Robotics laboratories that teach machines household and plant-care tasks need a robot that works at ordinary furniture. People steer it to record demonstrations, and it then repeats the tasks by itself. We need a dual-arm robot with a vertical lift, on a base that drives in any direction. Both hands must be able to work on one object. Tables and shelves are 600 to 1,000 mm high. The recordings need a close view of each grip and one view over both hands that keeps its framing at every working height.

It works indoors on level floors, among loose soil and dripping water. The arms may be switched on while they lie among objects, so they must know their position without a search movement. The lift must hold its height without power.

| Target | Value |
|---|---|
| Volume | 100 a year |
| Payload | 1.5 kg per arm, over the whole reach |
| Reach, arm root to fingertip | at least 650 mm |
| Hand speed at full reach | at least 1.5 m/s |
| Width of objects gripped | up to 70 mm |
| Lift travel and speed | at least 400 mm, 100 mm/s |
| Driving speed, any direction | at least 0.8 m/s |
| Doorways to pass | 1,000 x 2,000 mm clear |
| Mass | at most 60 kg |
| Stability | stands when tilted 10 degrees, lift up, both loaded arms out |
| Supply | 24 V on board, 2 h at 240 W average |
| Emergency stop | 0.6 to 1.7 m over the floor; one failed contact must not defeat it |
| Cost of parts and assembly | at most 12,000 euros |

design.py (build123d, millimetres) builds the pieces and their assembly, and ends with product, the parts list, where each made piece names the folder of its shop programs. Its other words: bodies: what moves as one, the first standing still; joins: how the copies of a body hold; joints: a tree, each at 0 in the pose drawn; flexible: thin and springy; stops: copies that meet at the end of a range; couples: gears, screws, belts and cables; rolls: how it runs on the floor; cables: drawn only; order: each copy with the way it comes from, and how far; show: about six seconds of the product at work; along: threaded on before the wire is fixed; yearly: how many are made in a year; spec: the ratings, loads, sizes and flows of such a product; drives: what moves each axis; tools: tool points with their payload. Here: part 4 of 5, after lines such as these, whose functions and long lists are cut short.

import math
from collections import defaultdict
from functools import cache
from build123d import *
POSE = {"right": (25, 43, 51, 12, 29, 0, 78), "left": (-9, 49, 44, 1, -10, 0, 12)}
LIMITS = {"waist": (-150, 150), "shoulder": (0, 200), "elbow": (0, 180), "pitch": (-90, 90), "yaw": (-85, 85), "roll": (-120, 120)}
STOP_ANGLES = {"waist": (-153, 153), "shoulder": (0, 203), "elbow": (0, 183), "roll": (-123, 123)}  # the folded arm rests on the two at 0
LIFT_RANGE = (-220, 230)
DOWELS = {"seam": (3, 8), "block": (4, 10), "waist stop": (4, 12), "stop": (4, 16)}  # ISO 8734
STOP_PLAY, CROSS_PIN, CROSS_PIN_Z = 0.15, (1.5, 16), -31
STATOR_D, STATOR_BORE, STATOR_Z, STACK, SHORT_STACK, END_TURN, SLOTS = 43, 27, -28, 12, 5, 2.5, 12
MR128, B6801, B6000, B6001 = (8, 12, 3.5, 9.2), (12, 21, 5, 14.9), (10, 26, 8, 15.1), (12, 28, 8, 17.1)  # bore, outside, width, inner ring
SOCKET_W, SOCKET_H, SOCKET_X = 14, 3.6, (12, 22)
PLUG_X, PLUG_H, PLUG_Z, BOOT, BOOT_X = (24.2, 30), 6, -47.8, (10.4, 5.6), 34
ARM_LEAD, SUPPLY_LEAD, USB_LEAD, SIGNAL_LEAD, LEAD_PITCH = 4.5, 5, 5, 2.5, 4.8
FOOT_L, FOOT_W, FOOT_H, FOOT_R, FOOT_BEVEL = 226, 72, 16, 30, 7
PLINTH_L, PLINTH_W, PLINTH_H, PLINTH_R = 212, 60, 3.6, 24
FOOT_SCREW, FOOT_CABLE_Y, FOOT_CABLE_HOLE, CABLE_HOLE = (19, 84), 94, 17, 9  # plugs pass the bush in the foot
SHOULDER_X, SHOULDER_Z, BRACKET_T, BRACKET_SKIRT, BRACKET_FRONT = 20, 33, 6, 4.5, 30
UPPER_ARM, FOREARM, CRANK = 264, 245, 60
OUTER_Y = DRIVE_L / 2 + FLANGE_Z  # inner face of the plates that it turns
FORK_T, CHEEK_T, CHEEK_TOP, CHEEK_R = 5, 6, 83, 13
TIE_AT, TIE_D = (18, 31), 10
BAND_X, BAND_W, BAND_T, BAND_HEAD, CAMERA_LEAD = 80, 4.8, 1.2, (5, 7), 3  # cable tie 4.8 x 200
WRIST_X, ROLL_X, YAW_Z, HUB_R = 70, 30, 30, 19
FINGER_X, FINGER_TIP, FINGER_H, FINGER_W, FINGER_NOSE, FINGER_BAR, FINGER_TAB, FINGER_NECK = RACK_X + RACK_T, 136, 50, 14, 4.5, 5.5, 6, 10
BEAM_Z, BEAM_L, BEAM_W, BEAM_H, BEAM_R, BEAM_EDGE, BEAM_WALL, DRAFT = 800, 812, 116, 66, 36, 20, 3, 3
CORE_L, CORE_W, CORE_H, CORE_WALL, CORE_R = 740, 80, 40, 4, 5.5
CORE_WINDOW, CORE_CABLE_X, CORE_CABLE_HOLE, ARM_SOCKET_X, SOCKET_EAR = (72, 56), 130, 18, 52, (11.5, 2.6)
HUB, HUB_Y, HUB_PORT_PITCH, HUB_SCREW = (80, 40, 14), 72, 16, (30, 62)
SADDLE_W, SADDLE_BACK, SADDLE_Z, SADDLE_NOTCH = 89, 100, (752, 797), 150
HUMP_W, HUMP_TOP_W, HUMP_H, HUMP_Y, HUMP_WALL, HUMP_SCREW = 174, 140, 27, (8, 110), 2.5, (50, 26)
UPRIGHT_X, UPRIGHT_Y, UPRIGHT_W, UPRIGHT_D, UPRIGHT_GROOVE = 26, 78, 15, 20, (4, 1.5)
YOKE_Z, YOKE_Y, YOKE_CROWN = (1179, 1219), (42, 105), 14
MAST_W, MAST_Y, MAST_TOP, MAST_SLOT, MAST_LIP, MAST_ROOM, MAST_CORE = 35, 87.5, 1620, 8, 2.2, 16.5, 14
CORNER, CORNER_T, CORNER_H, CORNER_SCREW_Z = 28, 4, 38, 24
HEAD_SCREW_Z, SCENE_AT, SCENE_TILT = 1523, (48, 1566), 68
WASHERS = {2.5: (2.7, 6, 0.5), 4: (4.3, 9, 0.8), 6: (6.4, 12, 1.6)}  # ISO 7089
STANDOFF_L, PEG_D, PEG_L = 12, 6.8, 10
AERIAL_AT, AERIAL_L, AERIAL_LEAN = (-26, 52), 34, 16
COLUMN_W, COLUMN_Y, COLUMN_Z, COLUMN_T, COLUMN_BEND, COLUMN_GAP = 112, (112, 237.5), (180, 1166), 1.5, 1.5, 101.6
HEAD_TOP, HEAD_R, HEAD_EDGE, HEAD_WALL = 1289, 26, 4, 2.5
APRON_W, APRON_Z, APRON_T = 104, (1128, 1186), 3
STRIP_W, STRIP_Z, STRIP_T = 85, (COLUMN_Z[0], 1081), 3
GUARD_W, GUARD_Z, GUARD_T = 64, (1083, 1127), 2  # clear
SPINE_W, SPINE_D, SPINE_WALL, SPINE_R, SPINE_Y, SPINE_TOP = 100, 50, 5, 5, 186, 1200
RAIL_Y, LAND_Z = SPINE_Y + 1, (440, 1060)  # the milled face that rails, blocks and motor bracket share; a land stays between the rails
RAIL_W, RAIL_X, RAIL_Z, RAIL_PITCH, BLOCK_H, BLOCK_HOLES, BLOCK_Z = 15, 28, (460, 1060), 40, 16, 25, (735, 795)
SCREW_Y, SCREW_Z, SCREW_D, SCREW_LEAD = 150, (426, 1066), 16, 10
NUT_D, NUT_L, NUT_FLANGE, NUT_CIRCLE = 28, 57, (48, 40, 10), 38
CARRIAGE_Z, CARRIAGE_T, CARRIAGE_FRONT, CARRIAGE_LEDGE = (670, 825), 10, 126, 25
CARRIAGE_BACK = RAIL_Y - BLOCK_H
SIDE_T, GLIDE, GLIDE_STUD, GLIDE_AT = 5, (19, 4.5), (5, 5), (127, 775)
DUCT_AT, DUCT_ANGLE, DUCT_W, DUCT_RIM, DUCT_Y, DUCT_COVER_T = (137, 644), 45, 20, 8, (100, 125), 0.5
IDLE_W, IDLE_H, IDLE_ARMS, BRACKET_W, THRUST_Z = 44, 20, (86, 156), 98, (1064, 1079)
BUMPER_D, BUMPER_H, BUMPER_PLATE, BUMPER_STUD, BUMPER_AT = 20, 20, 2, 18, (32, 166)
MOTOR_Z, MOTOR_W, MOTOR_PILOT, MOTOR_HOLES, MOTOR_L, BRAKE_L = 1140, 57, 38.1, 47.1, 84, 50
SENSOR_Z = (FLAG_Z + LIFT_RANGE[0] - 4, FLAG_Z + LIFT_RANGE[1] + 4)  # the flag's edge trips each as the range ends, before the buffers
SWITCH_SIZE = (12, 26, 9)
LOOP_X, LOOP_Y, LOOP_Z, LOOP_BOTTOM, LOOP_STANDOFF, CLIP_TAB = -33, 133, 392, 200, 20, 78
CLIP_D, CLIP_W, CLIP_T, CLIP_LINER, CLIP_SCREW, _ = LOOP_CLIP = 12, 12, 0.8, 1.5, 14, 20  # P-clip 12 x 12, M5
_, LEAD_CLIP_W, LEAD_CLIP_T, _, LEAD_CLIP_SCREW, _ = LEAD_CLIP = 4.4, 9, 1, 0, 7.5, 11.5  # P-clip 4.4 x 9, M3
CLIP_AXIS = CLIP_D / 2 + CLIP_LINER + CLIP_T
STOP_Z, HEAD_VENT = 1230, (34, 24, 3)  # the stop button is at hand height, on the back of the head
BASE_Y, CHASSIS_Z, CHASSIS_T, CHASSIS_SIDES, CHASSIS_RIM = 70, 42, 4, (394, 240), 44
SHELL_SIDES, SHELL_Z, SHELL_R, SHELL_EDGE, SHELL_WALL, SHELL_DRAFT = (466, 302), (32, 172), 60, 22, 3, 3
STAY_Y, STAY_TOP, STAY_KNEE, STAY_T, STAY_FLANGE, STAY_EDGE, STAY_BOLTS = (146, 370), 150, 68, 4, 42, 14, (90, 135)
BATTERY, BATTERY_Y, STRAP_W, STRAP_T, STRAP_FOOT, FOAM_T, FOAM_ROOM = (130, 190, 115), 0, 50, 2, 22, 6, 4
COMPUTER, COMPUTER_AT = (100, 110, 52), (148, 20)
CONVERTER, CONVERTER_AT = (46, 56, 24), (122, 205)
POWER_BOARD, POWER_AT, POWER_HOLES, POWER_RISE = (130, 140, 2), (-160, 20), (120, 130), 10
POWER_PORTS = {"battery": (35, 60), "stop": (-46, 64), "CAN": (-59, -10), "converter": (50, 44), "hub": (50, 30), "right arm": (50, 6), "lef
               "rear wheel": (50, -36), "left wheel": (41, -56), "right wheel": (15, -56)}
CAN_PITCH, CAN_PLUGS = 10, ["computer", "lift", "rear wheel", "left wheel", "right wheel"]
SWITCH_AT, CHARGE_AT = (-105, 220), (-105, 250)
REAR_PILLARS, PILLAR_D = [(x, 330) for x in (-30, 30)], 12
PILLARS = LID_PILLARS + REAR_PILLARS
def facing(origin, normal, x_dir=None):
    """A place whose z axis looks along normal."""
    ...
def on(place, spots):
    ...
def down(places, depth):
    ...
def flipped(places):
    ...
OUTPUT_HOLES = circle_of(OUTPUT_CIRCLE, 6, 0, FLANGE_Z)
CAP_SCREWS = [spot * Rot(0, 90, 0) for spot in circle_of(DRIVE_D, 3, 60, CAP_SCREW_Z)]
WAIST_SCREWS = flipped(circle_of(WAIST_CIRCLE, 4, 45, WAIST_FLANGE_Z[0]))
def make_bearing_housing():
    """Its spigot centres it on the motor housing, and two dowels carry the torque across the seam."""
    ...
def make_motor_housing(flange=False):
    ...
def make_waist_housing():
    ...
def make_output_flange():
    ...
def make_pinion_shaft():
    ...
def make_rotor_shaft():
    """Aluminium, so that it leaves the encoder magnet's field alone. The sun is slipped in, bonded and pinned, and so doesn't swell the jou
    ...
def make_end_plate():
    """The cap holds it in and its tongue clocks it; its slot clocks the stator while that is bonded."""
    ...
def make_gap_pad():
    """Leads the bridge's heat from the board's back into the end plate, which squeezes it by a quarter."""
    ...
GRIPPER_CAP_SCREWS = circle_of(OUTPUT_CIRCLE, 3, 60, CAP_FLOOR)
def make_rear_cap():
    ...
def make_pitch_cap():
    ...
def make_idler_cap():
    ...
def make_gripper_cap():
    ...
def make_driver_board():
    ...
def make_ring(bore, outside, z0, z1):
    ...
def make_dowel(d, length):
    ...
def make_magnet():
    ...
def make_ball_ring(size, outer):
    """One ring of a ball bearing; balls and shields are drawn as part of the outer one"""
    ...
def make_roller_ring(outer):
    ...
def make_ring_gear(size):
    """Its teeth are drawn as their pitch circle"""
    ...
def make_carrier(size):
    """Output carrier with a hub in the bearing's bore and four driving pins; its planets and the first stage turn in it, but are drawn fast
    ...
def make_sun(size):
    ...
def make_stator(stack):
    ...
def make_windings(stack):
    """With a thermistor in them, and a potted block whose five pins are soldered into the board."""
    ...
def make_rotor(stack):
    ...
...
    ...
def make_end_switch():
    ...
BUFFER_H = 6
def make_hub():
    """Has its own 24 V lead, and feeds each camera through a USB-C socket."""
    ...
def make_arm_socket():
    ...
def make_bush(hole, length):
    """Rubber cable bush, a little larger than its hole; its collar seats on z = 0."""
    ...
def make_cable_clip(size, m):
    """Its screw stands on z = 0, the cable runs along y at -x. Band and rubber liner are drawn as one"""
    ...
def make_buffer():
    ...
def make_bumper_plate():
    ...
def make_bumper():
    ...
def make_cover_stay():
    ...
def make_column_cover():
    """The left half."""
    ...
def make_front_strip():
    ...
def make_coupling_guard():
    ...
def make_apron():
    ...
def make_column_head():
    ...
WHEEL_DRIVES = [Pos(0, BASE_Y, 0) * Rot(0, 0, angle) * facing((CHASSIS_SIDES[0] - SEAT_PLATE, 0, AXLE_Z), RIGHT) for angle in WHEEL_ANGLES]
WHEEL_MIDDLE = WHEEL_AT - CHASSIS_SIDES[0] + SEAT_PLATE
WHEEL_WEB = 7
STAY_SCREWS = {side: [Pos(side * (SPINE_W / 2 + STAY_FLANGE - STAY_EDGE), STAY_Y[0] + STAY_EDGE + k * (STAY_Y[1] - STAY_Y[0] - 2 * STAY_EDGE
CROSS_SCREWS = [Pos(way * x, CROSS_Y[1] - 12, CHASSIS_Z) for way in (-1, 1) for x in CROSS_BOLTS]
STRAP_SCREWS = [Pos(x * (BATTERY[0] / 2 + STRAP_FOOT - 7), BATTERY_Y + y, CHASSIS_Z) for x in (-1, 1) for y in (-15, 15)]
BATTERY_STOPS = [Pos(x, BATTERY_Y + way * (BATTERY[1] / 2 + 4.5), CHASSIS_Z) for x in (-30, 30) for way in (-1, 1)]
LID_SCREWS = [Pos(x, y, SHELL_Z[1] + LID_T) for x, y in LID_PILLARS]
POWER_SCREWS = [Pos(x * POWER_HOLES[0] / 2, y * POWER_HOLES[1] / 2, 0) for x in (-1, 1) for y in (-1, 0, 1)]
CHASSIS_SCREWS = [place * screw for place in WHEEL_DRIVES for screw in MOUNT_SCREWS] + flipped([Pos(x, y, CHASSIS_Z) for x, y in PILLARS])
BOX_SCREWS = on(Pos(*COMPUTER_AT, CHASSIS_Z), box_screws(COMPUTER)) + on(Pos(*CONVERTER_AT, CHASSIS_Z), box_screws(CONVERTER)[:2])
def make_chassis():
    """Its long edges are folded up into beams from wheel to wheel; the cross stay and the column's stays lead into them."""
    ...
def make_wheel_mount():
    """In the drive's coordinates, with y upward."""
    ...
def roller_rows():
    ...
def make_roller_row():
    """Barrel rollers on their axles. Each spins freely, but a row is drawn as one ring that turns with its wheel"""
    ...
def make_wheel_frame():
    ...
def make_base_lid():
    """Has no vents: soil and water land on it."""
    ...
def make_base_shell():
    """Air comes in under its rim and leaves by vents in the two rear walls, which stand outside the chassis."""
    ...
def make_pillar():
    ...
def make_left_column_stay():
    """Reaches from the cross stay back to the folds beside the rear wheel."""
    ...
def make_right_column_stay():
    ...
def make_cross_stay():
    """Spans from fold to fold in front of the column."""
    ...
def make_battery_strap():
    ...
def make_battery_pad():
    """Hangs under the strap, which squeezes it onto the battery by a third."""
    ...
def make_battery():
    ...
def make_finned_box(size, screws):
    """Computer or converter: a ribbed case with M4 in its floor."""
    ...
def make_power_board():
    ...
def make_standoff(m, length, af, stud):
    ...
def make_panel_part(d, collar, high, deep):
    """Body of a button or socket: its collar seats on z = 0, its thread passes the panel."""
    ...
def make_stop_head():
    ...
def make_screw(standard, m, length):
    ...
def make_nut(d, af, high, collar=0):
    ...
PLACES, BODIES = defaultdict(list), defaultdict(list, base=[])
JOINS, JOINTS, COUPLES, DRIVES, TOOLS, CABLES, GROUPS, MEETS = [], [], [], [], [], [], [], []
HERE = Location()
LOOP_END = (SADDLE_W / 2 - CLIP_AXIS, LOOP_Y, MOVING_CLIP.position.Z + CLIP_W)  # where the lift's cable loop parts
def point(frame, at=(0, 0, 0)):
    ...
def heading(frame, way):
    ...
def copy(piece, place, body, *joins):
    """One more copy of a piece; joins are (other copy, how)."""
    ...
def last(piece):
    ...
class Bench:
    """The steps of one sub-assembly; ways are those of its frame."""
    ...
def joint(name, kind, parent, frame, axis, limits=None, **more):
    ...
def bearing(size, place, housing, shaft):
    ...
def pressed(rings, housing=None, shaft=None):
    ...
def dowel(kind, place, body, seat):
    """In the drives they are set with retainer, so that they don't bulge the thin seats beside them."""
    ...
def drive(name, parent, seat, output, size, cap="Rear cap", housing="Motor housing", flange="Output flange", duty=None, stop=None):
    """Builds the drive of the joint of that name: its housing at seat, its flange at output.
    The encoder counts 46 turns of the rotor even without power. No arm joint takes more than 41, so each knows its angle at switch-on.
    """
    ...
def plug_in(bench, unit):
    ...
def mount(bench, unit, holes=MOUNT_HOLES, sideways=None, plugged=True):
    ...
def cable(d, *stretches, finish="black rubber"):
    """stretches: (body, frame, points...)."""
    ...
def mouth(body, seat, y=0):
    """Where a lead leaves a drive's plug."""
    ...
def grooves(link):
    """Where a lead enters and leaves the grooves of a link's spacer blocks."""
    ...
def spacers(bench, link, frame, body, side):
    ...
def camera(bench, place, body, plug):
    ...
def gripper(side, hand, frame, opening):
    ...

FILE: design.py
def arm(side):
    waist, shoulder, elbow, pitch, yaw, roll, opening = POSE[side]
    f0 = ARM_BASES[side]
    f1 = f0 * TURNS["waist"](waist)
    f2 = f1 * TURNS["shoulder"](shoulder)
    f3 = f2 * TURNS["elbow"](elbow)
    fore = f3 * Pos(0, 0, CRANK)
    f4 = fore * Pos(FOREARM, 0, 0) * Rot(0, pitch, 0)
    f5 = f4 * Pos(WRIST_X, 0, 0) * Rot(0, 0, yaw)
    f6 = f5 * TURNS["roll"](roll)
    b0, b1, b2, b3, b4, b5, b6 = links = ["lift", *(f"{side} {name}" for name in LIMITS)]
    for parent, name, frame, axis, (low, high), angle in zip(links, links[1:], (f1, f2, f3, f4, f5, f6), (UP, BACK, FRONT, BACK, UP, RIGHT), LIMITS.values(), POSE[side]):
        joint(name, "hinge", parent, frame, axis, (low - angle, high - angle))
    d1 = drive(b1, b0, f0 * WAIST_DRIVE, f1 * WAIST_OUTPUT, "Inner", housing="Waist housing", stop="waist")
    d2 = drive(b2, b1, f1 * SHOULDER_DRIVE, f2 * FORK_OUTPUT, "Inner", "Idler cap", stop="shoulder")
    idler2 = last("Idler cap")
    d3 = drive(b3, b2, f2 * ELBOW_DRIVE, f3 * FORK_OUTPUT, "Inner", "Idler cap", stop="elbow")
    idler3 = last("Idler cap")
    d4 = drive(b4, b3, fore * PITCH_DRIVE, f4 * PITCH_OUTPUT, "Inner", "Pitch cap", duty="pitch")
    d5 = drive(b5, b4, f4 * YAW_DRIVE, f5 * YAW_OUTPUT, "Wrist")
    d6 = drive(b6, b5, f5 * ROLL_DRIVE, f6 * ROLL_OUTPUT, "Wrist", stop="roll")

    def idler(piece, frame, body, inner, stub):
        side_piece = Bench(f"{body} idler", frame)
        plate = side_piece.put(copy(piece, frame, body))
        side_piece.put(pressed(bearing(6801, frame * IDLER, body, inner), plate, stub), FRONT, 25)
        return side_piece

    bench = Bench(f"{side} arm", f0)
    foot = bench.put(copy("Foot", f0, b0))
    bench.put(copy(f"Cable bush {FOOT_CABLE_HOLE}", f0 * Pos(0, FOOT_CABLE_Y, FOOT_H), b0, (foot, "press")), UP, 30)
    plug_in(d1, d1)
    bench.put(d1, DOWN, 60)
    bench.screw("Cap", 4, 10, on(d1.frame, WAIST_SCREWS), b0)
    bench.put(copy("Shoulder bracket", f1, b1), UP, 20)
    bench.screw("Sunk", 3, 12, on(f1 * WAIST_OUTPUT, OUTPUT_HOLES), b1, BRACKET_T)
    mount(bench, d2)
    bench.put(copy("Shoulder ear", f1, b1), BACK, 20, f1)
    bench.screw("Sunk", 3, 10, on(f1, EAR_SCREWS), b1)

    upper = Bench(f"{side} upper arm", f2)
    upper.put(copy("Upper drive plate", f2, b2))
    spacers(upper, "upper", f2, b2, -1)
    mount(upper, d3)
    bench.put(upper, FRONT, 80, f2)
    bench.screw("Sunk", 3, 12, on(f2 * FORK_OUTPUT, OUTPUT_HOLES), b2, CHEEK_T)
    bench.put(idler("Upper idler plate", f2, b2, b1, idler2), BACK, 30, f2)
    bench.screw("Sunk", 3, 12, on(f2, plate_screws("upper", 1)), b2)
    for piece, way in (("Upper front cover", -1), ("Upper rear cover", 1)):
        bench.put(copy(piece, f2, b2), (0, 0, way), 25, f2)
        bench.screw("Cap", 2.5, 6, on(f2, cover_screws("upper", way)), b2, -3)
    if side == "left":
        bench.steps.append({"put": [copy("Cable tie", f2, b2, (last("Upper idler plate"), "tie"))], "in_place": "tied"})

    forearm = Bench(f"{side} forearm", fore)
    forearm.put(copy("Forearm drive plate", fore, b3))
    spacers(forearm, "fore", fore, b3, 1)
    mount(forearm, d4)
    forearm.put(copy("Forearm idler plate", fore, b3), FRONT, 30)
    forearm.screw("Sunk", 3, 12, on(fore, plate_screws("fore", -1)), b3)
    for half in (fore, fore * HALF_TURN):
        forearm.put(copy("Forearm cover", half, b3), UP, 30, half)
        forearm.screw("Cap", 2.5, 6, on(half, cover_screws("fore", 1)), b3, -3)
    cheek_screws = lambda way: [*on(fore, root_screws(way, OUTER_Y + CHEEK_T)), f3 * tie_screw(way)]
    forearm.put(copy("Drive cheek", f3, b3), FRONT, 20)
    forearm.put(copy("Elbow tie", f3 * facing((TIE_AT[0], -OUTER_Y, TIE_AT[1]), BACK), b3), BACK, 70)
    forearm.screw("Sunk", 4, 12, cheek_screws(-1), b3)
    bench.put(forearm, FRONT, 80, f3)
    bench.screw("Sunk", 3, 12, on(f3 * FORK_OUTPUT, OUTPUT_HOLES), b3, CHEEK_T)
    bench.put(idler("Idler cheek", f3, b3, b2, idler3), BACK, 20, f3)
    bench.screw("Sunk", 4, 12, cheek_screws(1), b3)

    wrist = Bench(f"{side} wrist", f4)
    wrist.put(copy("Pitch bracket", f4, b4))
    mount(wrist, d5)
    wrist.put(copy("Yaw bracket", f5, b5), DOWN, 20)
    wrist.screw("Sunk", 3, 10, on(f5 * YAW_OUTPUT, OUTPUT_HOLES), b5, FORK_T)
    mount(wrist, d6, sideways=heading(f5, (0, 0, -70)))
    wrist.put(copy("Gripper cap", f6 * GRIPPER_DRIVE, b6), RIGHT, 20, f6)
    wrist.screw("Sunk", 3, 10, on(f6 * GRIPPER_DRIVE, GRIPPER_CAP_SCREWS), b6)
    d7 = wrist.put(gripper(side, b6, f6, opening), RIGHT, 30, f6).drive
    wrist.screw("Button", 2.5, 5, on(d7.frame, CAP_SCREWS), b6)
    plug_in(wrist, d7)
    bench.put(wrist, BACK, 80, f4)
    bench.screw("Sunk", 3, 10, on(f4 * PITCH_OUTPUT, OUTPUT_HOLES), b4, FORK_T)
    TOOLS.append({"on": last("Gripper body"), "at": point(f6, (FINGER_TIP - 10, 0, 0)), "payload_kg": 1.5})
    for axis, angle, unit, link in (("waist", waist, d1, "Shoulder bracket"), ("shoulder", shoulder, d2, "Upper drive plate"), ("elbow", elbow, d3, "Drive cheek"), ("roll", roll, d6, "Gripper cap")):
        MEETS.extend({"joint": f"{side} {axis}", "at": end - angle, "between": [unit.pin, last(link)]} for end in STOP_ANGLES[axis])

    # 24 V and CAN, from clamped plug to clamped plug, each lead with a bight for its joint's whole range; the camera's lead runs outside
    y, beside = FOOT_CABLE_Y, LEAD_PITCH / 2
    cable(ARM_LEAD, mouth(b0, d1.frame, beside), (b0, f0, (-2, 42, -10), (-2, 55, -19), (-3, 66, -27), (-3, 80, -28), (-3, y - 3, -19), (-3, y, -8), (-3, y, 4), (-3, y, 16), (-8, y - 3, 34), (-26, 80, 49), (-52, 63, 44), (-72, 23, 35)),
          (b1, f1, (-66, 0, 10), (-57, 2, 22), (-43, 12, 30), (-25, 21, 31)), mouth(b1, d2.frame, beside))
    cable(ARM_LEAD, mouth(b1, d2.frame, -beside), (b1, f1, (-32, 21, 36), (-45, 19, 37), (-60, 17, 39), (-79, 7, 45), (-80, -8, 51)),
          (b2, f2, (72, -21, 45), (55, -17, 34), (48, -10, 23), (51, -2, 9), (71, 0, -2), *grooves("upper"), (194, 3, -1), (208, 14, -1), (220, 21, -2)), mouth(b2, d3.frame, beside))
    cable(ARM_LEAD, mouth(b2, d3.frame, -beside), (b2, f2, (221, 21, 3), (210, 12, 6), (209, 1, 12), (217, -7, 26), (230, -7, 37), (251, -4, 44), (276, -1, 45)), (b3, f3, (-58, 0, 1), (-67, 0, 30)),
          (b3, fore, (-57, -1, -7), (-42, -1, -1), (-22, 0, 0), (20, 0, 0), *grooves("fore"), (176, -4, -2), (191, -16, -1), (201, -21, -2)), mouth(b3, d4.frame, -beside))
    cable(ARM_LEAD, mouth(b3, d4.frame, beside), (b3, fore, (203, -21, 3), (194, -15, 6), (191, -3, 13), (193, 7, 22), (197, 23, 31), (204, 40, 30), (219, 54, 18)),
          (b4, f4, (0, 58, 14), (15, 57, 33), (18, 48, 60), (24, 35, 75), (34, 24, 82)), mouth(b4, d5.frame, beside))
    cable(ARM_LEAD, mouth(b4, d5.frame, -beside), (b4, f4, (29, 20, 81), (18, 21, 70), (16, 14, 53), (23, 5, 34), (31, -4, 12), (25, -12, -12), (3, -6, -41)),
          (b5, f5, (-47, 30, -57), (-28, 27, -51), (-23, 20, -39)), mouth(b5, d6.frame, -beside))
    cable(ARM_LEAD, mouth(b5, d6.frame, beside), (b5, f5, (-22, 26, -36), (-19, 37, -39), (-14, 49, -31), (-3, 52, -11), (9, 51, -8), (21, 51, -15)),
          (b6, f6, (1, 47, -33), (5, 34, -39), (7, 23, -34)), mouth(b6, d7.frame, beside))
    way = 1 if side == "left" else -1
    in_core = lambda *points: [(way * x, across_core, CORE_BOTTOM + height) for x, across_core, height in points]
    sight, feed = {"right": ([(151, -1, 25), (140, 2, 14)], [(140, -5, 14), (162, -9, 19), (182, -7, 23), (199, -4, 28), (206, -3, 32)]),
                   "left": ([(336, -4, 22), (316, -4, 12), (280, 0, 9), (190, 4, 13), (146, 3, 16)], [(140, -4, 13), (170, -10, 19), (230, -22, 13), (286, -32, 11), (307, -22, 21), (306, -11, 28), (296, -4, 33)])}[side]
    cable(CAMERA_LEAD, (b6, f6 * WRIST_CAMERA * USB_PLUG, (0, 0, 14)), (b6, f6, (54, 39, 72), (36, 45, 52)), (b5, f5, (15, 53, 23)), (b4, f4, (50, 65, -5), (10, 53, -11)), (b3, fore, (215, 38, -14), (150, 23, -14), (90, 28, -20)),
          (b3, f3, (32, 45, 32), (8, 56, 9)), (b2, f2, (236, 57, -8), (170, 36, -22), (120, 26, -6), (96, 23, 0), (BAND_X - BAND_W / 2, BAND_Y + CAMERA_LEAD / 2, 0), (59, 35, 9)),
          (b0, f0, (-19, 50, 62), (-8, 71, 48), (1, y - 5, 34), (3, y, 18), (3, y, -2)),
          (b0, HERE, *in_core(*sight, (CORE_CABLE_X, 3, 2), (115, 8, -12), (72, 9, -19), (35, 11, -14))), (b0, HUB_PORTS[side], (0, 0, 25), (0, 0, 14)))
    cable(ARM_LEAD, mouth(b0, ARM_SOCKETS[side]), (b0, ARM_SOCKETS[side], *((BOOT_X + k * LEAD_CLIP_W / 2, 0, PLUG_Z) for k in (1, 2))),
          (b0, HERE, *in_core((108, 0, -6), (119, -1, -6), (CORE_CABLE_X - 1, -2, 1), *feed)), mouth(b0, d1.frame, -beside))
    return bench


def lift_column(robot):
    axis = Pos(0, SCREW_Y, 0)
    joint("lift", "slide", "base", Pos(0, RAIL_Y, sum(BLOCK_Z) / 2), UP, LIFT_RANGE)
    joint("lift screw", "hinge", "base", axis * Pos(0, 0, SCREW_Z[1]), DOWN)
    column = Bench("column")
    spine = column.put(copy("Spine", HERE, "base"))
    column.put([copy(f"Cable bush {d}", place, "base", (spine, "press")) for d, places in SPINE_CABLE_WAYS.items() for place in places], FRONT, 15)
    for x in (-RAIL_X, RAIL_X):
        column.put(copy("Lift rail", facing((x, RAIL_Y, RAIL_Z[0]), FRONT, UP), "base"), FRONT, 30)
    column.screw("Cap", 3, 10, LIFT_RAIL_SCREWS, "base", 5.5)
    for z in BLOCK_Z:
        column.put([copy("Lift slider", facing((x, RAIL_Y, z), FRONT, UP), "lift") for x in (-RAIL_X, RAIL_X)], UP, SPINE_TOP - z + 40)
    column.put([copy("End switch", place, "base") for place in SENSORS], FRONT, 30)
    column.screw("Cap", 3, 10, [sensor * screw for sensor in SENSORS for screw in SENSOR_SCREWS], "base", SWITCH_SIZE[2] - 3)
    column.put(copy("Clip standoff", FIXED_CLIP, "base"), FRONT, 15)
    column.put(copy("Cable clip", FIXED_CLIP * Pos(0, 0, LOOP_STANDOFF), "base"), FRONT, 15)
    column.screw("Button", 5, 8, [FIXED_CLIP], "base", LOOP_STANDOFF + 2 * CLIP_T)

    spindle = Bench("ball screw")
    screw, nut = spindle.put([copy("Ball screw", axis, "lift screw"), copy("Ball nut", axis, "lift")])
    spindle.put(copy("Carriage", HERE, "lift"), UP, 450)
    spindle.screw("Button", 5, 20, NUT_SCREWS, "lift", NUT_FLANGE[2])
    spindle.screw("Cap", 5, 10, [FLAG], "lift")
    low, high = Bench("idle block"), Bench("thrust block")
    idle = low.put(copy("Idle block", HERE, "base"))
    low.put(pressed(bearing(6000, axis * Pos(0, 0, SCREW_Z[0] - B6000[2]), "base", "lift screw"), shaft=screw), UP, 15)
    for place in BUMPERS:
        low.put([copy("Bumper plate", place, "base"), copy("Bumper", place, "base")], UP, 25)
    thrust = high.put(copy("Thrust block", HERE, "base"))
    for k in range(2):
        high.put(pressed(bearing(6001, axis * Pos(0, 0, SCREW_Z[1] + k * B6001[2]), "base", "lift screw"), thrust, screw), UP, 25)
    high.put([copy("Buffer", facing((x, CARRIAGE_BACK - 5, THRUST_Z[0]), DOWN), "base", (thrust, "glue")) for x in (-RAIL_X, RAIL_X)], DOWN, 10)
    for unit, seat, places in ((low, idle, IDLE_DOWELS), (high, thrust, THRUST_DOWELS)):
        unit.put([dowel("block", place, "base", seat) for place in down(places, BLOCK_DOWEL_DEPTH)], BACK, 15)
    MEETS.append({"joint": "lift", "at": IDLE_Z[1] + BUMPER_H - CARRIAGE_Z[0], "between": [last("Carriage"), last("Bumper")]})
    MEETS.append({"joint": "lift", "at": THRUST_Z[0] - BUFFER_H - CARRIAGE_Z[1], "between": [last("Carriage"), last("Buffer")]})
    spindle.put(low, DOWN, 40)
    spindle.put(high, UP, 55)
    spindle.put(copy("Lock nut", axis, "lift screw"), UP, 35)
    column.put(spindle, FRONT, 90)
    column.screw("Cap", 5, 16, IDLE_SCREWS + THRUST_SCREWS, "base", SEAT_WALL)
    column.screw("Cap", 3, 10, BLOCK_SCREWS, "lift", -4)
    column.put(copy("Motor bracket", HERE, "base"), UP, 130)
    column.screw("Cap", 5, 16, BRACKET_SCREWS, "base", SEAT_WALL)
    hubs = column.put([copy(piece, axis, "lift screw") for piece in ("Screw hub", "Spider", "Motor hub")], UP, 110)
    motor, brake, shaft = column.put([copy("Lift motor", axis, "base"), copy("Lift brake", axis, "base"), copy("Motor shaft", axis, "lift screw")], UP, 90)
    JOINS.extend([[hubs[0], screw, "clamp"], [hubs[2], shaft, "clamp"]])
    column.screw("Cap", 4, 12, MOTOR_SCREWS, "base", 5)
    COUPLES.append({"follows": "lift screw", "drive": "lift", "ratio": 360 / SCREW_LEAD, "between": [screw, nut], "unit": True})
    DRIVES.append({"joint": "lift", "by": [motor, shaft], "rated": 335, "peak": 900, "speed": 120, "brake": True})
    column.put(copy("Left column stay", HERE, "base"), RIGHT, 20)
    column.put(copy("Right column stay", HERE, "base"), LEFT, 20)
    column.screw("Cap", 6, 120, STAY_HOLES, "base", STAY_T)
    column.put([copy("Nut M6", place * Pos(0, 0, -SPINE_W - STAY_T) * HALF_TURN, "base") for place in STAY_HOLES], LEFT, 20)
    robot.put(column, UP, 150)
    robot.screw("Cap", 6, 10, STAY_SCREWS[-1] + STAY_SCREWS[1], "base", STAY_T)


def wheeled_base(robot):
    robot.put(copy("Chassis", HERE, "base"))
    for k, seat in enumerate(WHEEL_DRIVES):
        name = f"{('rear', 'right', 'left')[k]} wheel"
        joint(name, "hinge", "base", seat * Pos(0, 0, WHEEL_MIDDLE), UP)
        corner = Bench(f"{name} corner", seat)
        corner.put(copy("Wheel mount", seat, "base"))
        mount(corner, drive(name, "base", seat, seat, "Wrist", duty="wheel"))
        corner.put([copy("Wheel frame", seat, name), *(copy("Roller row", seat * row, name) for row in roller_rows())], UP, 20)
        corner.screw("Cap", 3, 12, on(seat, OUTPUT_HOLES), name, WHEEL_WEB)
        robot.put(corner, UP, 120)
    robot.put([copy("Pillar", Pos(x, y, CHASSIS_Z), "base") for x, y in PILLARS], UP, 40)
    robot.screw("Button", 5, 12, CHASSIS_SCREWS, "base", CHASSIS_T)
    robot.put(copy("Cross stay", HERE, "base"), UP, 140)
    robot.screw("Cap", 6, 10, CROSS_SCREWS, "base", STAY_T)
    lift_column(robot)
    robot.put([copy("Computer", Pos(*COMPUTER_AT, CHASSIS_Z), "base"), copy("Converter", Pos(*CONVERTER_AT, CHASSIS_Z), "base")], UP, 140)
    robot.screw("Button", 4, 10, BOX_SCREWS, "base", CHASSIS_T)
    posts = on(Pos(*POWER_AT, CHASSIS_Z), POWER_SCREWS)
    robot.put([copy("Board standoff", place, "base") for place in posts], UP, 20)
    robot.put(copy("Power board", Pos(*POWER_AT, CHASSIS_Z + POWER_RISE), "base"), UP, 140)
    robot.screw("Button", 3, 6, posts, "base", POWER_RISE + POWER_BOARD[2])
    robot.put([copy("Standoff", place, "base") for place in BATTERY_STOPS], UP, 20)
    shell = Bench("shell")
    shell.put(copy("Base shell", HERE, "base"))
    for piece, at, nut in (("Main switch", SWITCH_AT, "Panel nut M19"), ("Charge socket", CHARGE_AT, "Panel nut M16")):
        place = Pos(*at, SHELL_Z[1])
        shell.put(copy(piece, place, "base"), UP, 55)
        shell.put(copy(nut, place * Pos(0, 0, -SHELL_WALL) * HALF_TURN, "base"), DOWN, 55)
    robot.put(shell, UP, HEAD_TOP)
    robot.screw("Button", 5, 12, [Pos(x, y, SHELL_Z[1]) for x, y in REAR_PILLARS], "base")
    robot.put(copy("Battery", Pos(0, BATTERY_Y, CHASSIS_Z), "base"), UP, 140)
    strap = Bench("strap")
    band = strap.put(copy("Battery strap", HERE, "base"))
    strap.put(copy("Battery pad", Pos(0, BATTERY_Y, CHASSIS_Z + BATTERY[2] + FOAM_ROOM), "base", (band, "glue")), DOWN, 125)
    robot.put(strap, UP, 140)
    robot.screw("Button", 4, 8, STRAP_SCREWS, "base", STRAP_T)
    robot.put(copy("Base lid", HERE, "base"), FRONT, 60)
    robot.screw("Button", 5, 16, LID_SCREWS, "base")

def shoulders(robot):
    beam = Bench("beam")
    core = beam.put(copy("Beam core", HERE, "lift"))
    beam.put([copy(f"Cable bush {CORE_CABLE_HOLE}", place, "lift", (core, "press")) for place in CORE_CABLE_WAYS], DOWN, 15)
    beam.put([copy("Arm socket", place, "lift") for place in ARM_SOCKETS.values()], DOWN, 15)
    beam.screw("Button", 3, 6, [place * screw for place in ARM_SOCKETS.values() for screw in SOCKET_SCREWS], "lift", SOCKET_EAR[1])
    beam.put(copy("Saddle", HERE, "lift"), BACK, 30)
    beam.screw("Cap", 6, 16, CORE_SCREWS, "lift")
    beam.put([copy("Upright", place * Pos(0, 0, SADDLE_Z[1]), "lift") for place in UPRIGHTS], UP, 45)
    beam.screw("Cap", 6, 40, UPRIGHT_SCREWS, "lift", -17, 25)
    hub = beam.put(copy("USB hub", HERE, "lift"), DOWN, 20)
    beam.screw("Button", 3, 20, HUB_SCREWS, "lift", HUB[2])
    beam.put([copy("Washer M4", place, "lift") for place in BEAM_SCREWS], FRONT, 15)
    beam.put([copy("Standoff", place, "lift") for place in down(BEAM_SCREWS, -WASHERS[4][2])], FRONT, 15)
    strip = Bench("strip")
    strip.put(copy("Front strip", HERE, "base"))
    strip.put(copy("Cover stay", HERE, "base"), BACK, 15)
    strip.screw("Button", 3, 10, COVER_STAY_SCREWS, "base", STRIP_T)
    robot.put(strip, FRONT, 20)
    robot.screw("Button", 3, 10, STRIP_SCREWS, "base", STRIP_T)
    robot.put(copy("Coupling guard", HERE, "base"), FRONT, 20)
    robot.screw("Button", 3, 8, GUARD_SCREWS, "base", GUARD_T)
    robot.put(copy("Apron", HERE, "base"), FRONT, 20)
    robot.screw("Sunk", 3, 10, APRON_SCREWS, "base", APRON_T)
    for side, way in (("Right", -1), ("Left", 1)):
        unit = Bench(f"{side.lower()} side plate")
        unit.put(copy(f"{side} side plate", HERE, "lift"))
        unit.put(copy("Glide", down(side_screws([GLIDE_AT], way), -SIDE_T)[0], "lift"), (way, 0, 0), 10)
        if way > 0:
            unit.put(copy("Cable clip", MOVING_CLIP, "lift"), LEFT, 15)
            unit.screw("Button", 5, 8, [MOVING_CLIP], "lift", 2 * CLIP_T)
            unit.put([copy("Washer M2.5", place, "lift") for place in DUCT_SCREWS], LEFT, 15)
            unit.put(copy("Duct cover", Pos(-WASHERS[2.5][2], 0, 0), "lift"), LEFT, 15)
            unit.put(copy("Duct cover", Pos(SIDE_T + DUCT_COVER_T, 0, 0), "lift"), RIGHT, 15)
            unit.screw("Button", 2.5, 10, DUCT_SCREWS, "lift", WASHERS[2.5][2] + DUCT_COVER_T)
            unit.put([copy("Nut M2.5", place, "lift") for place in flipped(down(DUCT_SCREWS, SIDE_T + DUCT_COVER_T))], RIGHT, 15)
        robot.put(unit, (way, 0, 0), 30)
        robot.screw("Sunk", 5, 12, side_screws(CARRIAGE_HOLES, way), "lift", SIDE_T)
    head = Bench("head")
    head.put(copy("Column head", HERE, "base"))
    head.put([copy("Stop button", STOP_BUTTON, "base"), copy("Stop head", STOP_BUTTON, "base")], BACK, 55)
    head.put(copy("Panel nut M22", STOP_BUTTON * Pos(0, 0, -HEAD_WALL) * HALF_TURN, "base"), FRONT, 55, then=(0, 0, -90))
    robot.put(head, UP, 130)
    robot.screw("Button", 2.5, 5, HEAD_FRONT_SCREWS, "base")
    robot.screw("Button", 4, 8, HEAD_REAR_SCREWS, "base", HEAD_WALL)
    robot.put(beam, FRONT, 80)
    robot.screw("Sunk", 5, 12, side_screws(SADDLE_HOLES, -1) + side_screws(SADDLE_HOLES, 1), "lift", SIDE_T)
    robot.put(copy("Beam cover", HERE, "lift"), UP, 80)
    robot.screw("Button", 4, 10, BEAM_SCREWS, "lift", BEAM_SPACER + BEAM_WALL + 0.55)
    robot.put(copy("Hump", HERE, "lift"), UP, UPRIGHT_L + 80)
    robot.screw("Cap", 4, 30, HUMP_SCREWS, "lift", -4.5)

    mast = Bench("mast")
    mast.put(copy("Yoke", HERE, "lift"))
    profile = mast.put(copy("Mast", Pos(0, MAST_Y, YOKE_Z[1]), "lift"), UP, 20)
    mast.screw("Cap", 8, 30, [MAST_SCREW], "lift", -4)
    mast.put(copy("Slot nut M8", CORNER_SCREW, "lift"), UP, MAST_L)
    mast.put(copy("Slot nut M6", HEAD_SCREW, "lift"), UP, MAST_TOP - HEAD_SCREW_Z + 20)
    mast.put(copy("Mast cap", Pos(0, MAST_Y, MAST_TOP), "lift", (profile, "press")), UP, 15)
    mast.put(copy("Corner bracket", HERE, "lift"), FRONT, 40)
    mast.screw("Button", 6, 12, [CORNER_FOOT], "lift", CORNER_T)
    mast.screw("Cap", 8, 12, [CORNER_SCREW], "lift", CORNER_T)
    sight = Bench("scene camera")
    sight.put(copy("Scene holder", FORWARD, "lift"))
    camera(sight, FORWARD * SCENE_FRAME, "lift", "Long USB plug")
    mast.put(sight, FRONT, 20)
    mast.put(copy("Washer M6", HEAD_SCREW * Pos(0, 0, CORNER_T), "lift"), FRONT, 10)
    mast.put(copy("Bright screw M6x12", HEAD_SCREW * Pos(0, 0, CORNER_T + WASHERS[6][2]), "lift"), FRONT, 20)
    robot.put(mast, UP, 130)
    robot.screw("Cap", 6, 45, YOKE_SCREWS, "lift", -7)
    robot.put(copy("Aerial", AERIAL, "lift"), UP, 15)
    for side in POSE:
        robot.put(arm(side), UP, 30)
    robot.screw("Cap", 5, 12, CORE_FOOT_SCREWS, "lift", reach=70)
    for place in ARM_SOCKETS.values():
        robot.put(copy("Drive plug", place, "lift"), RIGHT, 10, place, then=(0, 0, -60))
        robot.put(copy("Lead clip", place * SOCKET_CLIP, "lift"), DOWN, 60)
        robot.screw("Button", 3, 6, [place * SOCKET_CLIP], "lift", 2 * LEAD_CLIP_T, 54)
    for port in HUB_PORTS.values():
        robot.put(copy("Short USB plug", port, "lift", (hub, "press")), UP, 12, port, then=(0, 0, -60))
    for half in (HERE, Pos(0, 0, sum(COLUMN_Z)) * Rot(0, 180, 0)):
        robot.put(copy("Column cover", half, "base"), RIGHT, 60, half)
    robot.screw("Button", 4, 6, COLUMN_SCREWS, "base", COLUMN_T)


def wiring():
    z, top, (bx, by, bz) = CHASSIS_Z, SHELL_Z[1], BATTERY
    port = lambda name, x=0: [(POWER_AT[0] + POWER_PORTS[name][0] + x, POWER_AT[1] + POWER_PORTS[name][1], z + POWER_RISE + h) for h in (4, 24)]
    base = lambda d, *points, **more: cable(d, ("base", HERE, *points), **more)
    inlet = lambda x, h: (x, SPINE_Y, z + 20 + h)  # side by side in the spine's bush
    sockets = COMPUTER_AT[1] + COMPUTER[1] / 2
    base(4, (-bx / 2, 80, z + 70), (-85, 90, z + 72), (-100, 150, z + 66), (-105, 205, z + 70), (*SWITCH_AT, top - 36), finish="red rubber")
    base(4, (SWITCH_AT[0] - 5, SWITCH_AT[1], top - 36), (-118, 205, z + 64), (-128, 140, z + 58), (-129, 100, z + 56), *port("battery", -3.6)[::-1], finish="red rubber")
    base(4, (-bx / 2, 70, z + 70), (-88, 72, z + 68), (-112, 78, z + 56), *port("battery", 3.6)[::-1])
    base(3.5, (*CHARGE_AT, top - 24), (-102, 240, z + 80), (-88, 160, z + 84), (-80, 100, z + 84), (-bx / 2, 86, z + 80))
    base(3.5, *port("stop"), (-199, 90, z + 58), (-149, 119, z + 60), (-70, 130, z + 30), (-21, 144, z + 16), (-6, 166, z + 13), inlet(-5, -6), (-13, 206, z + 25), (-16, 211, z + 48), (-16, 211, 150), (-6, 200, 220),
         (26, 200, 300), (30, 202, 400), (28, 204, 600), (28, 204, SPINE_TOP - 10), (25, 200, STOP_Z - 8), (9.5, 198, STOP_Z))
    converter = CONVERTER_AT[1] - CONVERTER[1] / 2
    base(ARM_LEAD, *port("converter"), (-109, 75, z + 65), (-90, 108, z + 81), (0, 120, z + 82), (90, 120, z + 64), (120, 144, z + 17), (CONVERTER_AT[0], converter, z + 12))
    base(ARM_LEAD, (CONVERTER_AT[0] + 12, converter, z + 12), (134, 153, z + 17), (137, 127, z + 52), (142, 111, z + 51), (141, 89, z + 20), (140, sockets, z + 16))
    base(3.5, (110, sockets, z + 30), (109, 91, z + 31), (59, 107, z + 73), (-60, 104, z + 98), (-120, 84, z + 95), (-191, 38, z + 71), (-216, 13, z + 51), *port("CAN")[::-1])
    ways = {"rear wheel": [(-111, -7, z + 61), (-112, 50, z + 81), (-107, 112, z + 78), (-102, 180, z + 50), (-100, 280, z + 36), (-87, 372, z + 34), (-62, 408, z + 32)],
            "right wheel": [(-152, -47, z + 59), (-195, -112, z + 46), (-235, -152, z + 34), (-262, -151, z + 32)],
            "left wheel": [(-116, -50, z + 56), (-95, -98, z + 28), (-65, -115, z + 9), (60, -116, z + 10), (150, -76, z + 16), (240, -38, z + 24), (303, -30, z + 28), (320, -54, z + 31)],
            "lift": [(-102, 6, z + 55), (-88, 60, z + 59), (-78, 106, z + 53), (-46, 136, z + 38), (-15, 163, z + 24), inlet(-7, 3), (-8, 206, z + 33), (-8, 211, z + 50), (-8, 211, 150), (-4, 224, 220), (14, 224, 300),
                     (8, 222, 500), (-22, 216, SPINE_TOP - 10), (-24, 212, STOP_Z + 10), (-14, 202, STOP_Z + 28), (-2, SCREW_Y + 34, MOTOR_Z + MOTOR_L + 36)]}
    for (name, way), seat in zip(ways.items(), [*WHEEL_DRIVES, None]):  # each supply lead has its CAN pair beside it
        end = lambda side: [mouth("base", seat, side * LEAD_PITCH / 2)] if seat else []
        plug = [(x, y - CAN_PLUGS.index(name) * CAN_PITCH, h) for x, y, h in port("CAN")]
        cable(ARM_LEAD if seat else SUPPLY_LEAD, ("base", HERE, *port(name), *way), *end(-1))
        cable(SIGNAL_LEAD, ("base", HERE, *plug, (plug[1][0] + 14, plug[1][1], z + 52), *((x + (0 if seat else 4), y, h + 4) for x, y, h in way)), *end(1))
    for k, height in enumerate(SENSOR_Z):
        x = 18 + 3 * k
        base(SIGNAL_LEAD, (0, SPINE_Y - 7, height - 13), (0, SPINE_Y - 5, height - 21), (0, SPINE_Y + 2, height - 26), (1, SPINE_Y + 11, height - 24), (x / 2, SPINE_Y + 20, height - 8), (x, 210, height + 60),
             (x, 214, SPINE_TOP - 10), (x, 212, STOP_Z + 10), (x - 6, 202, STOP_Z + 28), (x - 10, SCREW_Y + 34, MOTOR_Z + MOTOR_L + 38))

    # Four leads for the carriage lie loose in one sleeve, with a clip at each end of its loop, which rolls at 7 times their diameter
    start, hang = (5, 160, z + 18), (LOOP_X, SPINE_Y - LOOP_STANDOFF - CLIP_AXIS)
    radius = math.dist(hang, LOOP_END[:2]) / 2
    bight = [(*(a + (b - a) * (1 - math.cos(k * math.pi / 4)) / 2 for a, b in zip(hang, LOOP_END)), LOOP_BOTTOM + radius * (1 - math.sin(k * math.pi / 4))) for k in range(5)]
    cable(CLIP_D, ("base", HERE, start, inlet(5, -2), (5, 203, z + 26), (5, 213, z + 43), (6, 212, 134), (4, 211, 220), (-8, 218, LOOP_Z - 83), (-22, 221, LOOP_Z - 27), (-30, 205, LOOP_Z - 6), (LOOP_X, SPINE_Y - 1, LOOP_Z - 2),
                   (LOOP_X, 166, LOOP_Z - 12), *((*hang, LOOP_Z - drop) for drop in (31, 43, 72, 125)), *bight[:3]),
          ("lift", HERE, *bight[3:], *((*LOOP_END[:2], height) for height in (LOOP_BOTTOM + 68, LOOP_BOTTOM + 130, LOOP_END[2] - 30, LOOP_END[2]))))

    def carried(d, core, lane, below, entry, *above):
        """Up to its place in the sleeve; and from there on, in its lane of the side plate's duct."""
        base(d, *below, (start[0] + core[0], start[1], start[2] + core[1]))
        cable(d, ("lift", Pos(LOOP_END), (*core, 0), *entry), ("lift", DUCT, *((x + lane, lane, (WASHERS[2.5][2] - SIDE_T) / 2) for x in (21, 35, 51))), *above)

    socket = lambda side: ("lift", ARM_SOCKETS[side], (SOCKET_X[0], 0, PLUG_Z))
    carried(SIGNAL_LEAD, (-2.1, -3.7), -8.25, [*port("hub"), (-106, 55, z + 50), (-82, 86, z + 52), (-60, 107, z + 50), (-32, 120, z + 35), (0, 139, z + 16)], [(0, -4, 15), (6, -5, 25)],
            ("lift", HERE, (39, 87, 689), (30, 84, 713), (28, 84, SADDLE_Z[0] - HUB[2])))
    left_core, right_core = (1.5, -2.5), (-2.9, 0)
    carried(SUPPLY_LEAD, left_core, -4, [*port("left arm"), (-98, 20, z + 48), (-76, 56, z + 58), (-70, 96, z + 60), (-52, 110, z + 56), (-25, 121, z + 36), (5, 142, z + 18)], [(2, -1, 10), (10, -5, 33)],
            ("lift", HERE, (42, 77, 697), (27, 49, 714), (21, 21, 733), (30, 7, 745), (45, 1, 752)), socket("left"))
    carried(SUPPLY_LEAD, right_core, 1.5, [*port("right arm"), (-107, 34, z + 64), (-90, 76, z + 82), (-64, 110, z + 68), (-30, 124, z + 44), (1, 147, z + 19)], [(-2, 0, 16), (8, -2, 37)],
            ("lift", HERE, (39, 77, 703), (20, 47, 720), (-4, 21, 735), (-27, 7, 747), (-47, 1, 753)), socket("right"))
    carried(USB_LEAD, (1.5, 2.5), 7, [(122, sockets, z + 38), (119, 95, z + 40), (76, 113, z + 56), (33, 124, z + 39), (9, 142, z + 23)], [(4, 5, 25), (9, 3, 39)],
            ("lift", HERE, (50, 88, 698), (74, 73, 714), (77, 72, 732)), ("lift", HUB_PORTS["uplink"], (0, -2, 27), (0, 0, 14)))
    # At the sleeve's mouth each arm's CAN pair branches off its lead, and goes to a port of its own on the computer
    for (x, h), way in ((left_core, [(110, sockets, z + 20), (109, 88, z + 23), (87, 100, z + 40), (58, 113, z + 48), (42, 127, z + 38), (15, 152, z + 21)]),
                        (right_core, [(110, sockets, z + 40), (109, 88, z + 44), (72, 103, z + 49), (41, 117, z + 47), (15, 138, z + 35), (4, 151, z + 26)])):
        base(SIGNAL_LEAD, *way, (start[0] + x, start[1], start[2] + h))
    cable(1.2, ("lift", HERE, (AERIAL_AT[0], AERIAL_AT[1] + 4.5, YOKE_Z[1] + 1), (-22, 70, YOKE_Z[1] + 1), (-24, YOKE_Y[1] + 1, YOKE_Z[1] + 1.5), (-UPRIGHT_X, YOKE_Y[1] + 2, YOKE_Z[1] - 6), (-UPRIGHT_X, YOKE_Y[1] + 2, YOKE_Z[0] + 2),
                (-UPRIGHT_X, YOKE_Y[1] - 6, YOKE_Z[0] - 6), *((-UPRIGHT_X, UPRIGHT_Y + UPRIGHT_D / 2 - 0.7, height) for height in (YOKE_Z[0] - 20, YOKE_Z[0] - 40, BEAM_Z + HUMP_H + 20, BEAM_Z + 16)),
                (-18, 92, BEAM_Z + 5), (-4, 80, BEAM_Z + 1), (0, 76, SADDLE_Z[1] - 8), (0, 76, SADDLE_Z[0])))  # the aerial's lead lies in an upright's rear groove
    cable(4, ("lift", FORWARD * SCENE_FRAME * USB_PLUG, (0, 0, 34)), ("lift", HERE, (68, 52, 1548), (82, 62, 1490), (76, 70, 1390), (72, 76, 1300), (86, 80, 1200), (97, 82, 1060), (98, 82, 920), (104, 80, 830), (104, 80, 750),
                                                                      (88, 66, 720), (44, 30, 720), (8, 10, 734)), ("lift", HUB_PORTS["scene"], (0, 0, 26), (0, 0, 14)))


ROBOT = Bench("robot")
wheeled_base(ROBOT)
shoulders(ROBOT)
wiring()


def copies(piece, shape):
    return [place * shape for place in PLACES[piece]]


if __name__ == "__main__":
    assembly = Compound(children=[
        *copies("Bearing housing", make_bearing_housing()),  # Bearing housing
        *copies("Motor housing", make_motor_housing()),  # Motor housing
        *copies("Waist housing", make_waist_housing()),  # Waist housing
        *copies("Output flange", make_output_flange()),  # Output flange
        *copies("Pinion shaft", make_pinion_shaft()),  # Pinion shaft
        *copies("Rotor shaft", make_rotor_shaft()),  # Rotor shaft
        *copies("End plate", make_end_plate()),  # End plate
        *copies("Rear cap", make_rear_cap()),  # Rear cap
        *copies("Pitch cap", make_pitch_cap()),  # Pitch cap
        *copies("Idler cap", make_idler_cap()),  # Idler cap
        *copies("Gripper cap", make_gripper_cap()),  # Gripper cap
        *copies("Driver board", make_driver_board()),  # Driver board
        *copies("Plug clamp", make_plug_clamp()),  # Plug clamp
        *copies("Foot", make_foot()),  # Foot
        *copies("Shoulder bracket", make_shoulder_bracket()),  # Shoulder bracket
        *copies("Shoulder ear", make_shoulder_ear()),  # Shoulder ear
        *copies("Upper drive plate", make_upper_drive_plate()),  # Upper drive plate
        *copies("Upper idler plate", make_upper_idler_plate()),  # Upper idler plate
        *copies("Forearm drive plate", make_forearm_drive_plate()),  # Forearm drive plate
        *copies("Forearm idler plate", make_forearm_idler_plate()),  # Forearm idler plate
        *copies("Spacer block", make_spacer_block()),  # Spacer block
        *copies("Upper front cover", make_upper_front_cover()),  # Upper front cover
        *copies("Upper rear cover", make_upper_rear_cover()),  # Upper rear cover
        *copies("Forearm cover", make_forearm_cover()),  # Forearm cover
        *copies("Drive cheek", make_drive_cheek()),  # Drive cheek
        *copies("Idler cheek", make_idler_cheek()),  # Idler cheek
        *copies("Elbow tie", make_elbow_tie()),  # Elbow tie
        *copies("Pitch bracket", make_pitch_bracket()),  # Pitch bracket
        *copies("Yaw bracket", make_yaw_bracket()),  # Yaw bracket
        *copies("Gripper body", make_gripper_body()),  # Gripper body
        *copies("Rack", make_rack()),  # Rack
        *copies("Finger", make_finger()),  # Finger
        *copies("Finger pad", make_finger_pad()),  # Finger pad
        *copies("Wrist holder", make_wrist_holder()),  # Wrist holder
        *copies("Beam core", make_beam_core()),  # Beam core
        *copies("Beam cover", make_beam_cover()),  # Beam cover
        *copies("Hump", make_hump()),  # Hump
        *copies("Saddle", make_saddle()),  # Saddle
        *copies("Upright", make_upright()),  # Upright
        *copies("Yoke", make_yoke()),  # Yoke
        *copies("Mast", make_mast()),  # Mast
        *copies("Scene holder", make_scene_holder()),  # Scene holder
        *copies("Spine", make_spine()),  # Spine
        *copies("Carriage", make_carriage()),  # Carriage
        *copies("Right side plate", make_right_side_plate()),  # Right side plate
        *copies("Left side plate", make_left_side_plate()),  # Left side plate
        *copies("Duct cover", make_duct_cover()),  # Duct cover
        *copies("Idle block", make_idle_block()),  # Idle block
        *copies("Thrust block", make_thrust_block()),  # Thrust block
        *copies("Motor bracket", make_motor_bracket()),  # Motor bracket
        *copies("Column cover", make_column_cover()),  # Column cover
        *copies("Cover stay", make_cover_stay()),  # Cover stay
        *copies("Front strip", make_front_strip()),  # Front strip
        *copies("Coupling guard", make_coupling_guard()),  # Coupling guard
        *copies("Apron", make_apron()),  # Apron
        *copies("Column head", make_column_head()),  # Column head
        *copies("Chassis", make_chassis()),  # Chassis
        *copies("Wheel mount", make_wheel_mount()),  # Wheel mount
        *copies("Base shell", make_base_shell()),  # Base shell
        *copies("Base lid", make_base_lid()),  # Base lid
        *copies("Pillar", make_pillar()),  # Pillar
        *copies("Left column stay", make_left_column_stay()),  # Left column stay
        *copies("Right column stay", make_right_column_stay()),  # Right column stay
        *copies("Cross stay", make_cross_stay()),  # Cross stay
        *copies("Battery strap", make_battery_strap()),  # Battery strap
        *copies("Power board", make_power_board()),  # Power board
        *copies("Inner ring gear", make_ring_gear("Inner")),  # Inner ring gear
        *copies("Inner carrier", make_carrier("Inner")),  # Inner carrier
        *copies("Inner sun", make_sun("Inner")),  # Inner sun
        *copies("Wrist ring gear", make_ring_gear("Wrist")),  # Wrist ring gear
        *copies("Wrist carrier", make_carrier("Wrist")),  # Wrist carrier
        *copies("Wrist sun", make_sun("Wrist")),  # Wrist sun
        *copies("Stator", make_stator(STACK)),  # Stator
        *copies("Windings", make_windings(STACK)),  # Windings
        *copies("Rotor", make_rotor(STACK)),  # Rotor
        *copies("Short stator", make_stator(SHORT_STACK)),  # Short stator
        *copies("Short windings", make_windings(SHORT_STACK)),  # Short windings
        *copies("Short rotor", make_rotor(SHORT_STACK)),  # Short rotor
        *copies("Encoder magnet", make_magnet()),  # Encoder magnet
        *copies("Roller bearing outer ring", make_roller_ring(True)),  # Roller bearing outer ring
        *copies("Bearing MR128 outer ring", make_ball_ring(MR128, True)),  # Bearing MR128 outer ring
        *copies("Bearing 6801 outer ring", make_ball_ring(B6801, True)),  # Bearing 6801 outer ring
        *copies("Bearing 6000 outer ring", make_ball_ring(B6000, True)),  # Bearing 6000 outer ring
        *copies("Bearing 6001 outer ring", make_ball_ring(B6001, True)),  # Bearing 6001 outer ring
        *copies("Roller bearing inner ring", make_roller_ring(False)),  # Roller bearing inner ring
        *copies("Bearing MR128 inner ring", make_ball_ring(MR128, False)),  # Bearing MR128 inner ring
        *copies("Bearing 6801 inner ring", make_ball_ring(B6801, False)),  # Bearing 6801 inner ring
        *copies("Bearing 6000 inner ring", make_ball_ring(B6000, False)),  # Bearing 6000 inner ring
        *copies("Bearing 6001 inner ring", make_ball_ring(B6001, False)),  # Bearing 6001 inner ring
        *copies("Drive socket", make_socket()),  # Drive socket
        *copies("Drive plug", make_plug()),  # Drive plug
        *copies("Gap pad", make_gap_pad()),  # Gap pad
        *copies("Arm socket", make_arm_socket()),  # Arm socket
        *copies("Jaw rail", make_jaw_rail()),  # Jaw rail
        *copies("Jaw slider", make_jaw_slider()),  # Jaw slider
        *copies("Camera", make_camera()),  # Camera
        *copies("Camera glass", make_camera_glass()),  # Camera glass
        *copies("Short USB plug", make_usb_plug(14)),  # Short USB plug
        *copies("Long USB plug", make_usb_plug(34)),  # Long USB plug
        *copies("USB hub", make_hub()),  # USB hub
        *copies("Aerial", make_aerial()),  # Aerial
        *copies("Corner bracket", make_corner_bracket()),  # Corner bracket
        *copies("Slot nut M6", make_slot_nut(6)),  # Slot nut M6
        *copies("Slot nut M8", make_slot_nut(8)),  # Slot nut M8
        *copies("Lift rail", make_lift_rail()),  # Lift rail
        *copies("Lift slider", make_lift_slider()),  # Lift slider
        *copies("Ball screw", make_ball_screw()),  # Ball screw
        *copies("Ball nut", make_ball_nut()),  # Ball nut
        *copies("Lock nut", make_lock_nut()),  # Lock nut
        *copies("Screw hub", make_coupling(0)),  # Screw hub
        *copies("Spider", make_coupling(1)),  # Spider
        *copies("Motor hub", make_coupling(2)),  # Motor hub
        *copies("Lift motor", make_lift_motor()),  # Lift motor
        *copies("Lift brake", make_lift_brake()),  # Lift brake
        *copies("Motor shaft", make_motor_shaft()),  # Motor shaft
        *copies("End switch", make_end_switch()),  # End switch
        *copies("Buffer", make_buffer()),  # Buffer
        *copies("Bumper plate", make_bumper_plate()),  # Bumper plate
        *copies("Bumper", make_bumper()),  # Bumper
        *copies("Glide", make_glide()),  # Glide
        *copies("Wheel frame", make_wheel_frame()),  # Wheel frame
        *copies("Roller row", make_roller_row()),  # Roller row
        *copies("Battery", make_battery()),  # Battery
        *copies("Computer", make_finned_box(COMPUTER, 4)),  # Computer
        *copies("Converter", make_finned_box(CONVERTER, 2)),  # Converter
        *copies("Board standoff", make_standoff(3, POWER_RISE, 5.5, 6)),  # Board standoff
        *copies("Standoff", make_standoff(4, STANDOFF_L, 7, 6)),  # Standoff
        *copies("Clip standoff", make_standoff(5, LOOP_STANDOFF, 8, 8)),  # Clip standoff
        *copies("Cable tie", make_cable_tie()),  # Cable tie
        *copies("Cable clip", make_cable_clip(LOOP_CLIP, 5)),  # Cable clip
        *copies("Lead clip", make_cable_clip(LEAD_CLIP, 3)),  # Lead clip
        *copies("Mast cap", make_mast_cap()),  # Mast cap
        *copies("Battery pad", make_battery_pad()),  # Battery pad
        *copies("Stop button", make_panel_part(22, 29.5, 11, 47)),  # Stop button
        *copies("Stop head", make_stop_head()),  # Stop head
        *copies("Main switch", make_panel_part(19, 25, 6, 36)),  # Main switch
        *copies("Charge socket", make_panel_part(16, 19, 7, 24)),  # Charge socket
        *copies("Panel nut M22", make_nut(22, 27, 4)),  # Panel nut M22
        *copies("Panel nut M19", make_nut(19, 22, 4)),  # Panel nut M19
        *copies("Panel nut M16", make_nut(16, 19, 4)),  # Panel nut M16
        *copies("Cable bush 7", make_bush(7, SPINE_WALL + 2)),  # Cable bush 7
        *copies("Cable bush 17", make_bush(FOOT_CABLE_HOLE, FOOT_H + PLINTH_H + CORE_WALL + 2)),  # Cable bush 17

        *copies("Cable bush 18", make_bush(18, SPINE_WALL + 2)),  # Cable bush 18
        *copies("Cable bush 25", make_bush(25, SPINE_WALL + 2)),  # Cable bush 25
        *copies("Washer M2.5", make_ring(*WASHERS[2.5][:2], 0, WASHERS[2.5][2])),  # Washer M2.5
        *copies("Washer M4", make_ring(*WASHERS[4][:2], 0, WASHERS[4][2])),  # Washer M4
        *copies("Washer M6", make_ring(*WASHERS[6][:2], 0, WASHERS[6][2])),  # Washer M6
        *copies("Nut M2.5", make_nut(2.5, 5, 2)),  # Nut M2.5
        *copies("Nut M6", make_nut(6, 10, 5.2, 1.8)),  # Nut M6
        *copies("Cross pin", make_dowel(*CROSS_PIN)),  # Cross pin
        *copies("Dowel 3x8", make_dowel(*DOWELS["seam"])),  # Dowel 3x8
        *copies("Dowel 4x10", make_dowel(*DOWELS["block"])),  # Dowel 4x10
        *copies("Dowel 4x12", make_dowel(*DOWELS["waist stop"])),  # Dowel 4x12
        *copies("Dowel 4x16", make_dowel(*DOWELS["stop"])),  # Dowel 4x16
        *copies("Bright screw M6x12", make_screw("ISO7380", 6, 12)),  # Bright screw M6x12
        *copies("Button screw M2.5x5", make_screw("ISO7380", 2.5, 5)),  # Button screw M2.5x5
        *copies("Button screw M2.5x8", make_screw("ISO7380", 2.5, 8)),  # Button screw M2.5x8
        *copies("Button screw M2.5x10", make_screw("ISO7380", 2.5, 10)),  # Button screw M2.5x10
        *copies("Button screw M3x6", make_screw("ISO7380", 3, 6)),  # Button screw M3x6
        *copies("Button screw M3x8", make_screw("ISO7380", 3, 8)),  # Button screw M3x8
        *copies("Button screw M3x10", make_screw("ISO7380", 3, 10)),  # Button screw M3x10
        *copies("Button screw M3x12", make_screw("ISO7380", 3, 12)),  # Button screw M3x12
        *copies("Button screw M3x20", make_screw("ISO7380", 3, 20)),  # Button screw M3x20
        *copies("Button screw M4x6", make_screw("ISO7380", 4, 6)),  # Button screw M4x6
        *copies("Button screw M4x8", make_screw("ISO7380", 4, 8)),  # Button screw M4x8
        *copies("Button screw M4x10", make_screw("ISO7380", 4, 10)),  # Button screw M4x10
        *copies("Button screw M5x8", make_screw("ISO7380", 5, 8)),  # Button screw M5x8
        *copies("Button screw M5x12", make_screw("ISO7380", 5, 12)),  # Button screw M5x12
        *copies("Button screw M5x16", make_screw("ISO7380", 5, 16)),  # Button screw M5x16
        *copies("Button screw M5x20", make_screw("ISO7380", 5, 20)),  # Button screw M5x20
        *copies("Button screw M6x12", make_screw("ISO7380", 6, 12)),  # Button screw M6x12
        *copies("Cap screw M2x4", make_screw("ISO4762", 2, 4)),  # Cap screw M2x4
        *copies("Cap screw M2x6", make_screw("ISO4762", 2, 6)),  # Cap screw M2x6
        *copies("Cap screw M2.5x6", make_screw("ISO4762", 2.5, 6)),  # Cap screw M2.5x6
        *copies("Cap screw M2.5x10", make_screw("ISO4762", 2.5, 10)),  # Cap screw M2.5x10
        *copies("Cap screw M3x8", make_screw("ISO4762", 3, 8)),  # Cap screw M3x8
        *copies("Cap screw M3x10", make_screw("ISO4762", 3, 10)),  # Cap screw M3x10
        *copies("Cap screw M3x12", make_screw("ISO4762", 3, 12)),  # Cap screw M3x12
        *copies("Cap screw M4x10", make_screw("ISO4762", 4, 10)),  # Cap screw M4x10
        *copies("Cap screw M4x12", make_screw("ISO4762", 4, 12)),  # Cap screw M4x12
        *copies("Cap screw M4x30", make_screw("ISO4762", 4, 30)),  # Cap screw M4x30
        *copies("Cap screw M5x10", make_screw("ISO4762", 5, 10)),  # Cap screw M5x10
        *copies("Cap screw M5x12", make_screw("ISO4762", 5, 12)),  # Cap screw M5x12
        *copies("Cap screw M5x16", make_screw("ISO4762", 5, 16)),  # Cap screw M5x16
        *copies("Cap screw M6x10", make_screw("ISO4762", 6, 10)),  # Cap screw M6x10
        *copies("Cap screw M6x16", make_screw("ISO4762", 6, 16)),  # Cap screw M6x16
        *copies("Cap screw M6x40", make_screw("ISO4762", 6, 40)),  # Cap screw M6x40
        *copies("Cap screw M6x45", make_screw("ISO4762", 6, 45)),  # Cap screw M6x45
        *copies("Cap screw M6x120", make_screw("ISO4762", 6, 120)),  # Cap screw M6x120
        *copies("Cap screw M8x12", make_screw("ISO4762", 8, 12)),  # Cap screw M8x12
        *copies("Cap screw M8x30", make_screw("ISO4762", 8, 30)),  # Cap screw M8x30
        *copies("Sunk screw M3x10", make_screw("ISO10642", 3, 10)),  # Sunk screw M3x10
        *copies("Sunk screw M3x12", make_screw("ISO10642", 3, 12)),  # Sunk screw M3x12
        *copies("Sunk screw M4x12", make_screw("ISO10642", 4, 12)),  # Sunk screw M4x12
        *copies("Sunk screw M5x12", make_screw("ISO10642", 5, 12)),  # Sunk screw M5x12
    ])


ALU, HARD_ALU, PROFILE, SHEET, STEEL, MILD, NYLON = "aluminium 6061-T6", "aluminium 7075-T6", "aluminium 6063-T6", "aluminium 5052-H32", "steel C45", "mild steel S235", "PA12"
BLACK, SILVER, BLACKENED, DYED, WHITE, POWDER = "#26262b anodised", "aluminium", "blackened steel", "#202024 plastic", "#e6e6ea plastic", "#e6e6ea paint"
MOTOR = "frameless torque motor 43 x 12, bore 17, 24 V, 0.33 N m, 0.8 N m peak, with thermistor"  # wound to order, between the stock sizes 40 x 8 and 50 x 14
SHORT_MOTOR = "frameless torque motor 43 x 5, bore 17, 24 V, 0.12 N m, 0.3 N m peak, with thermistor"
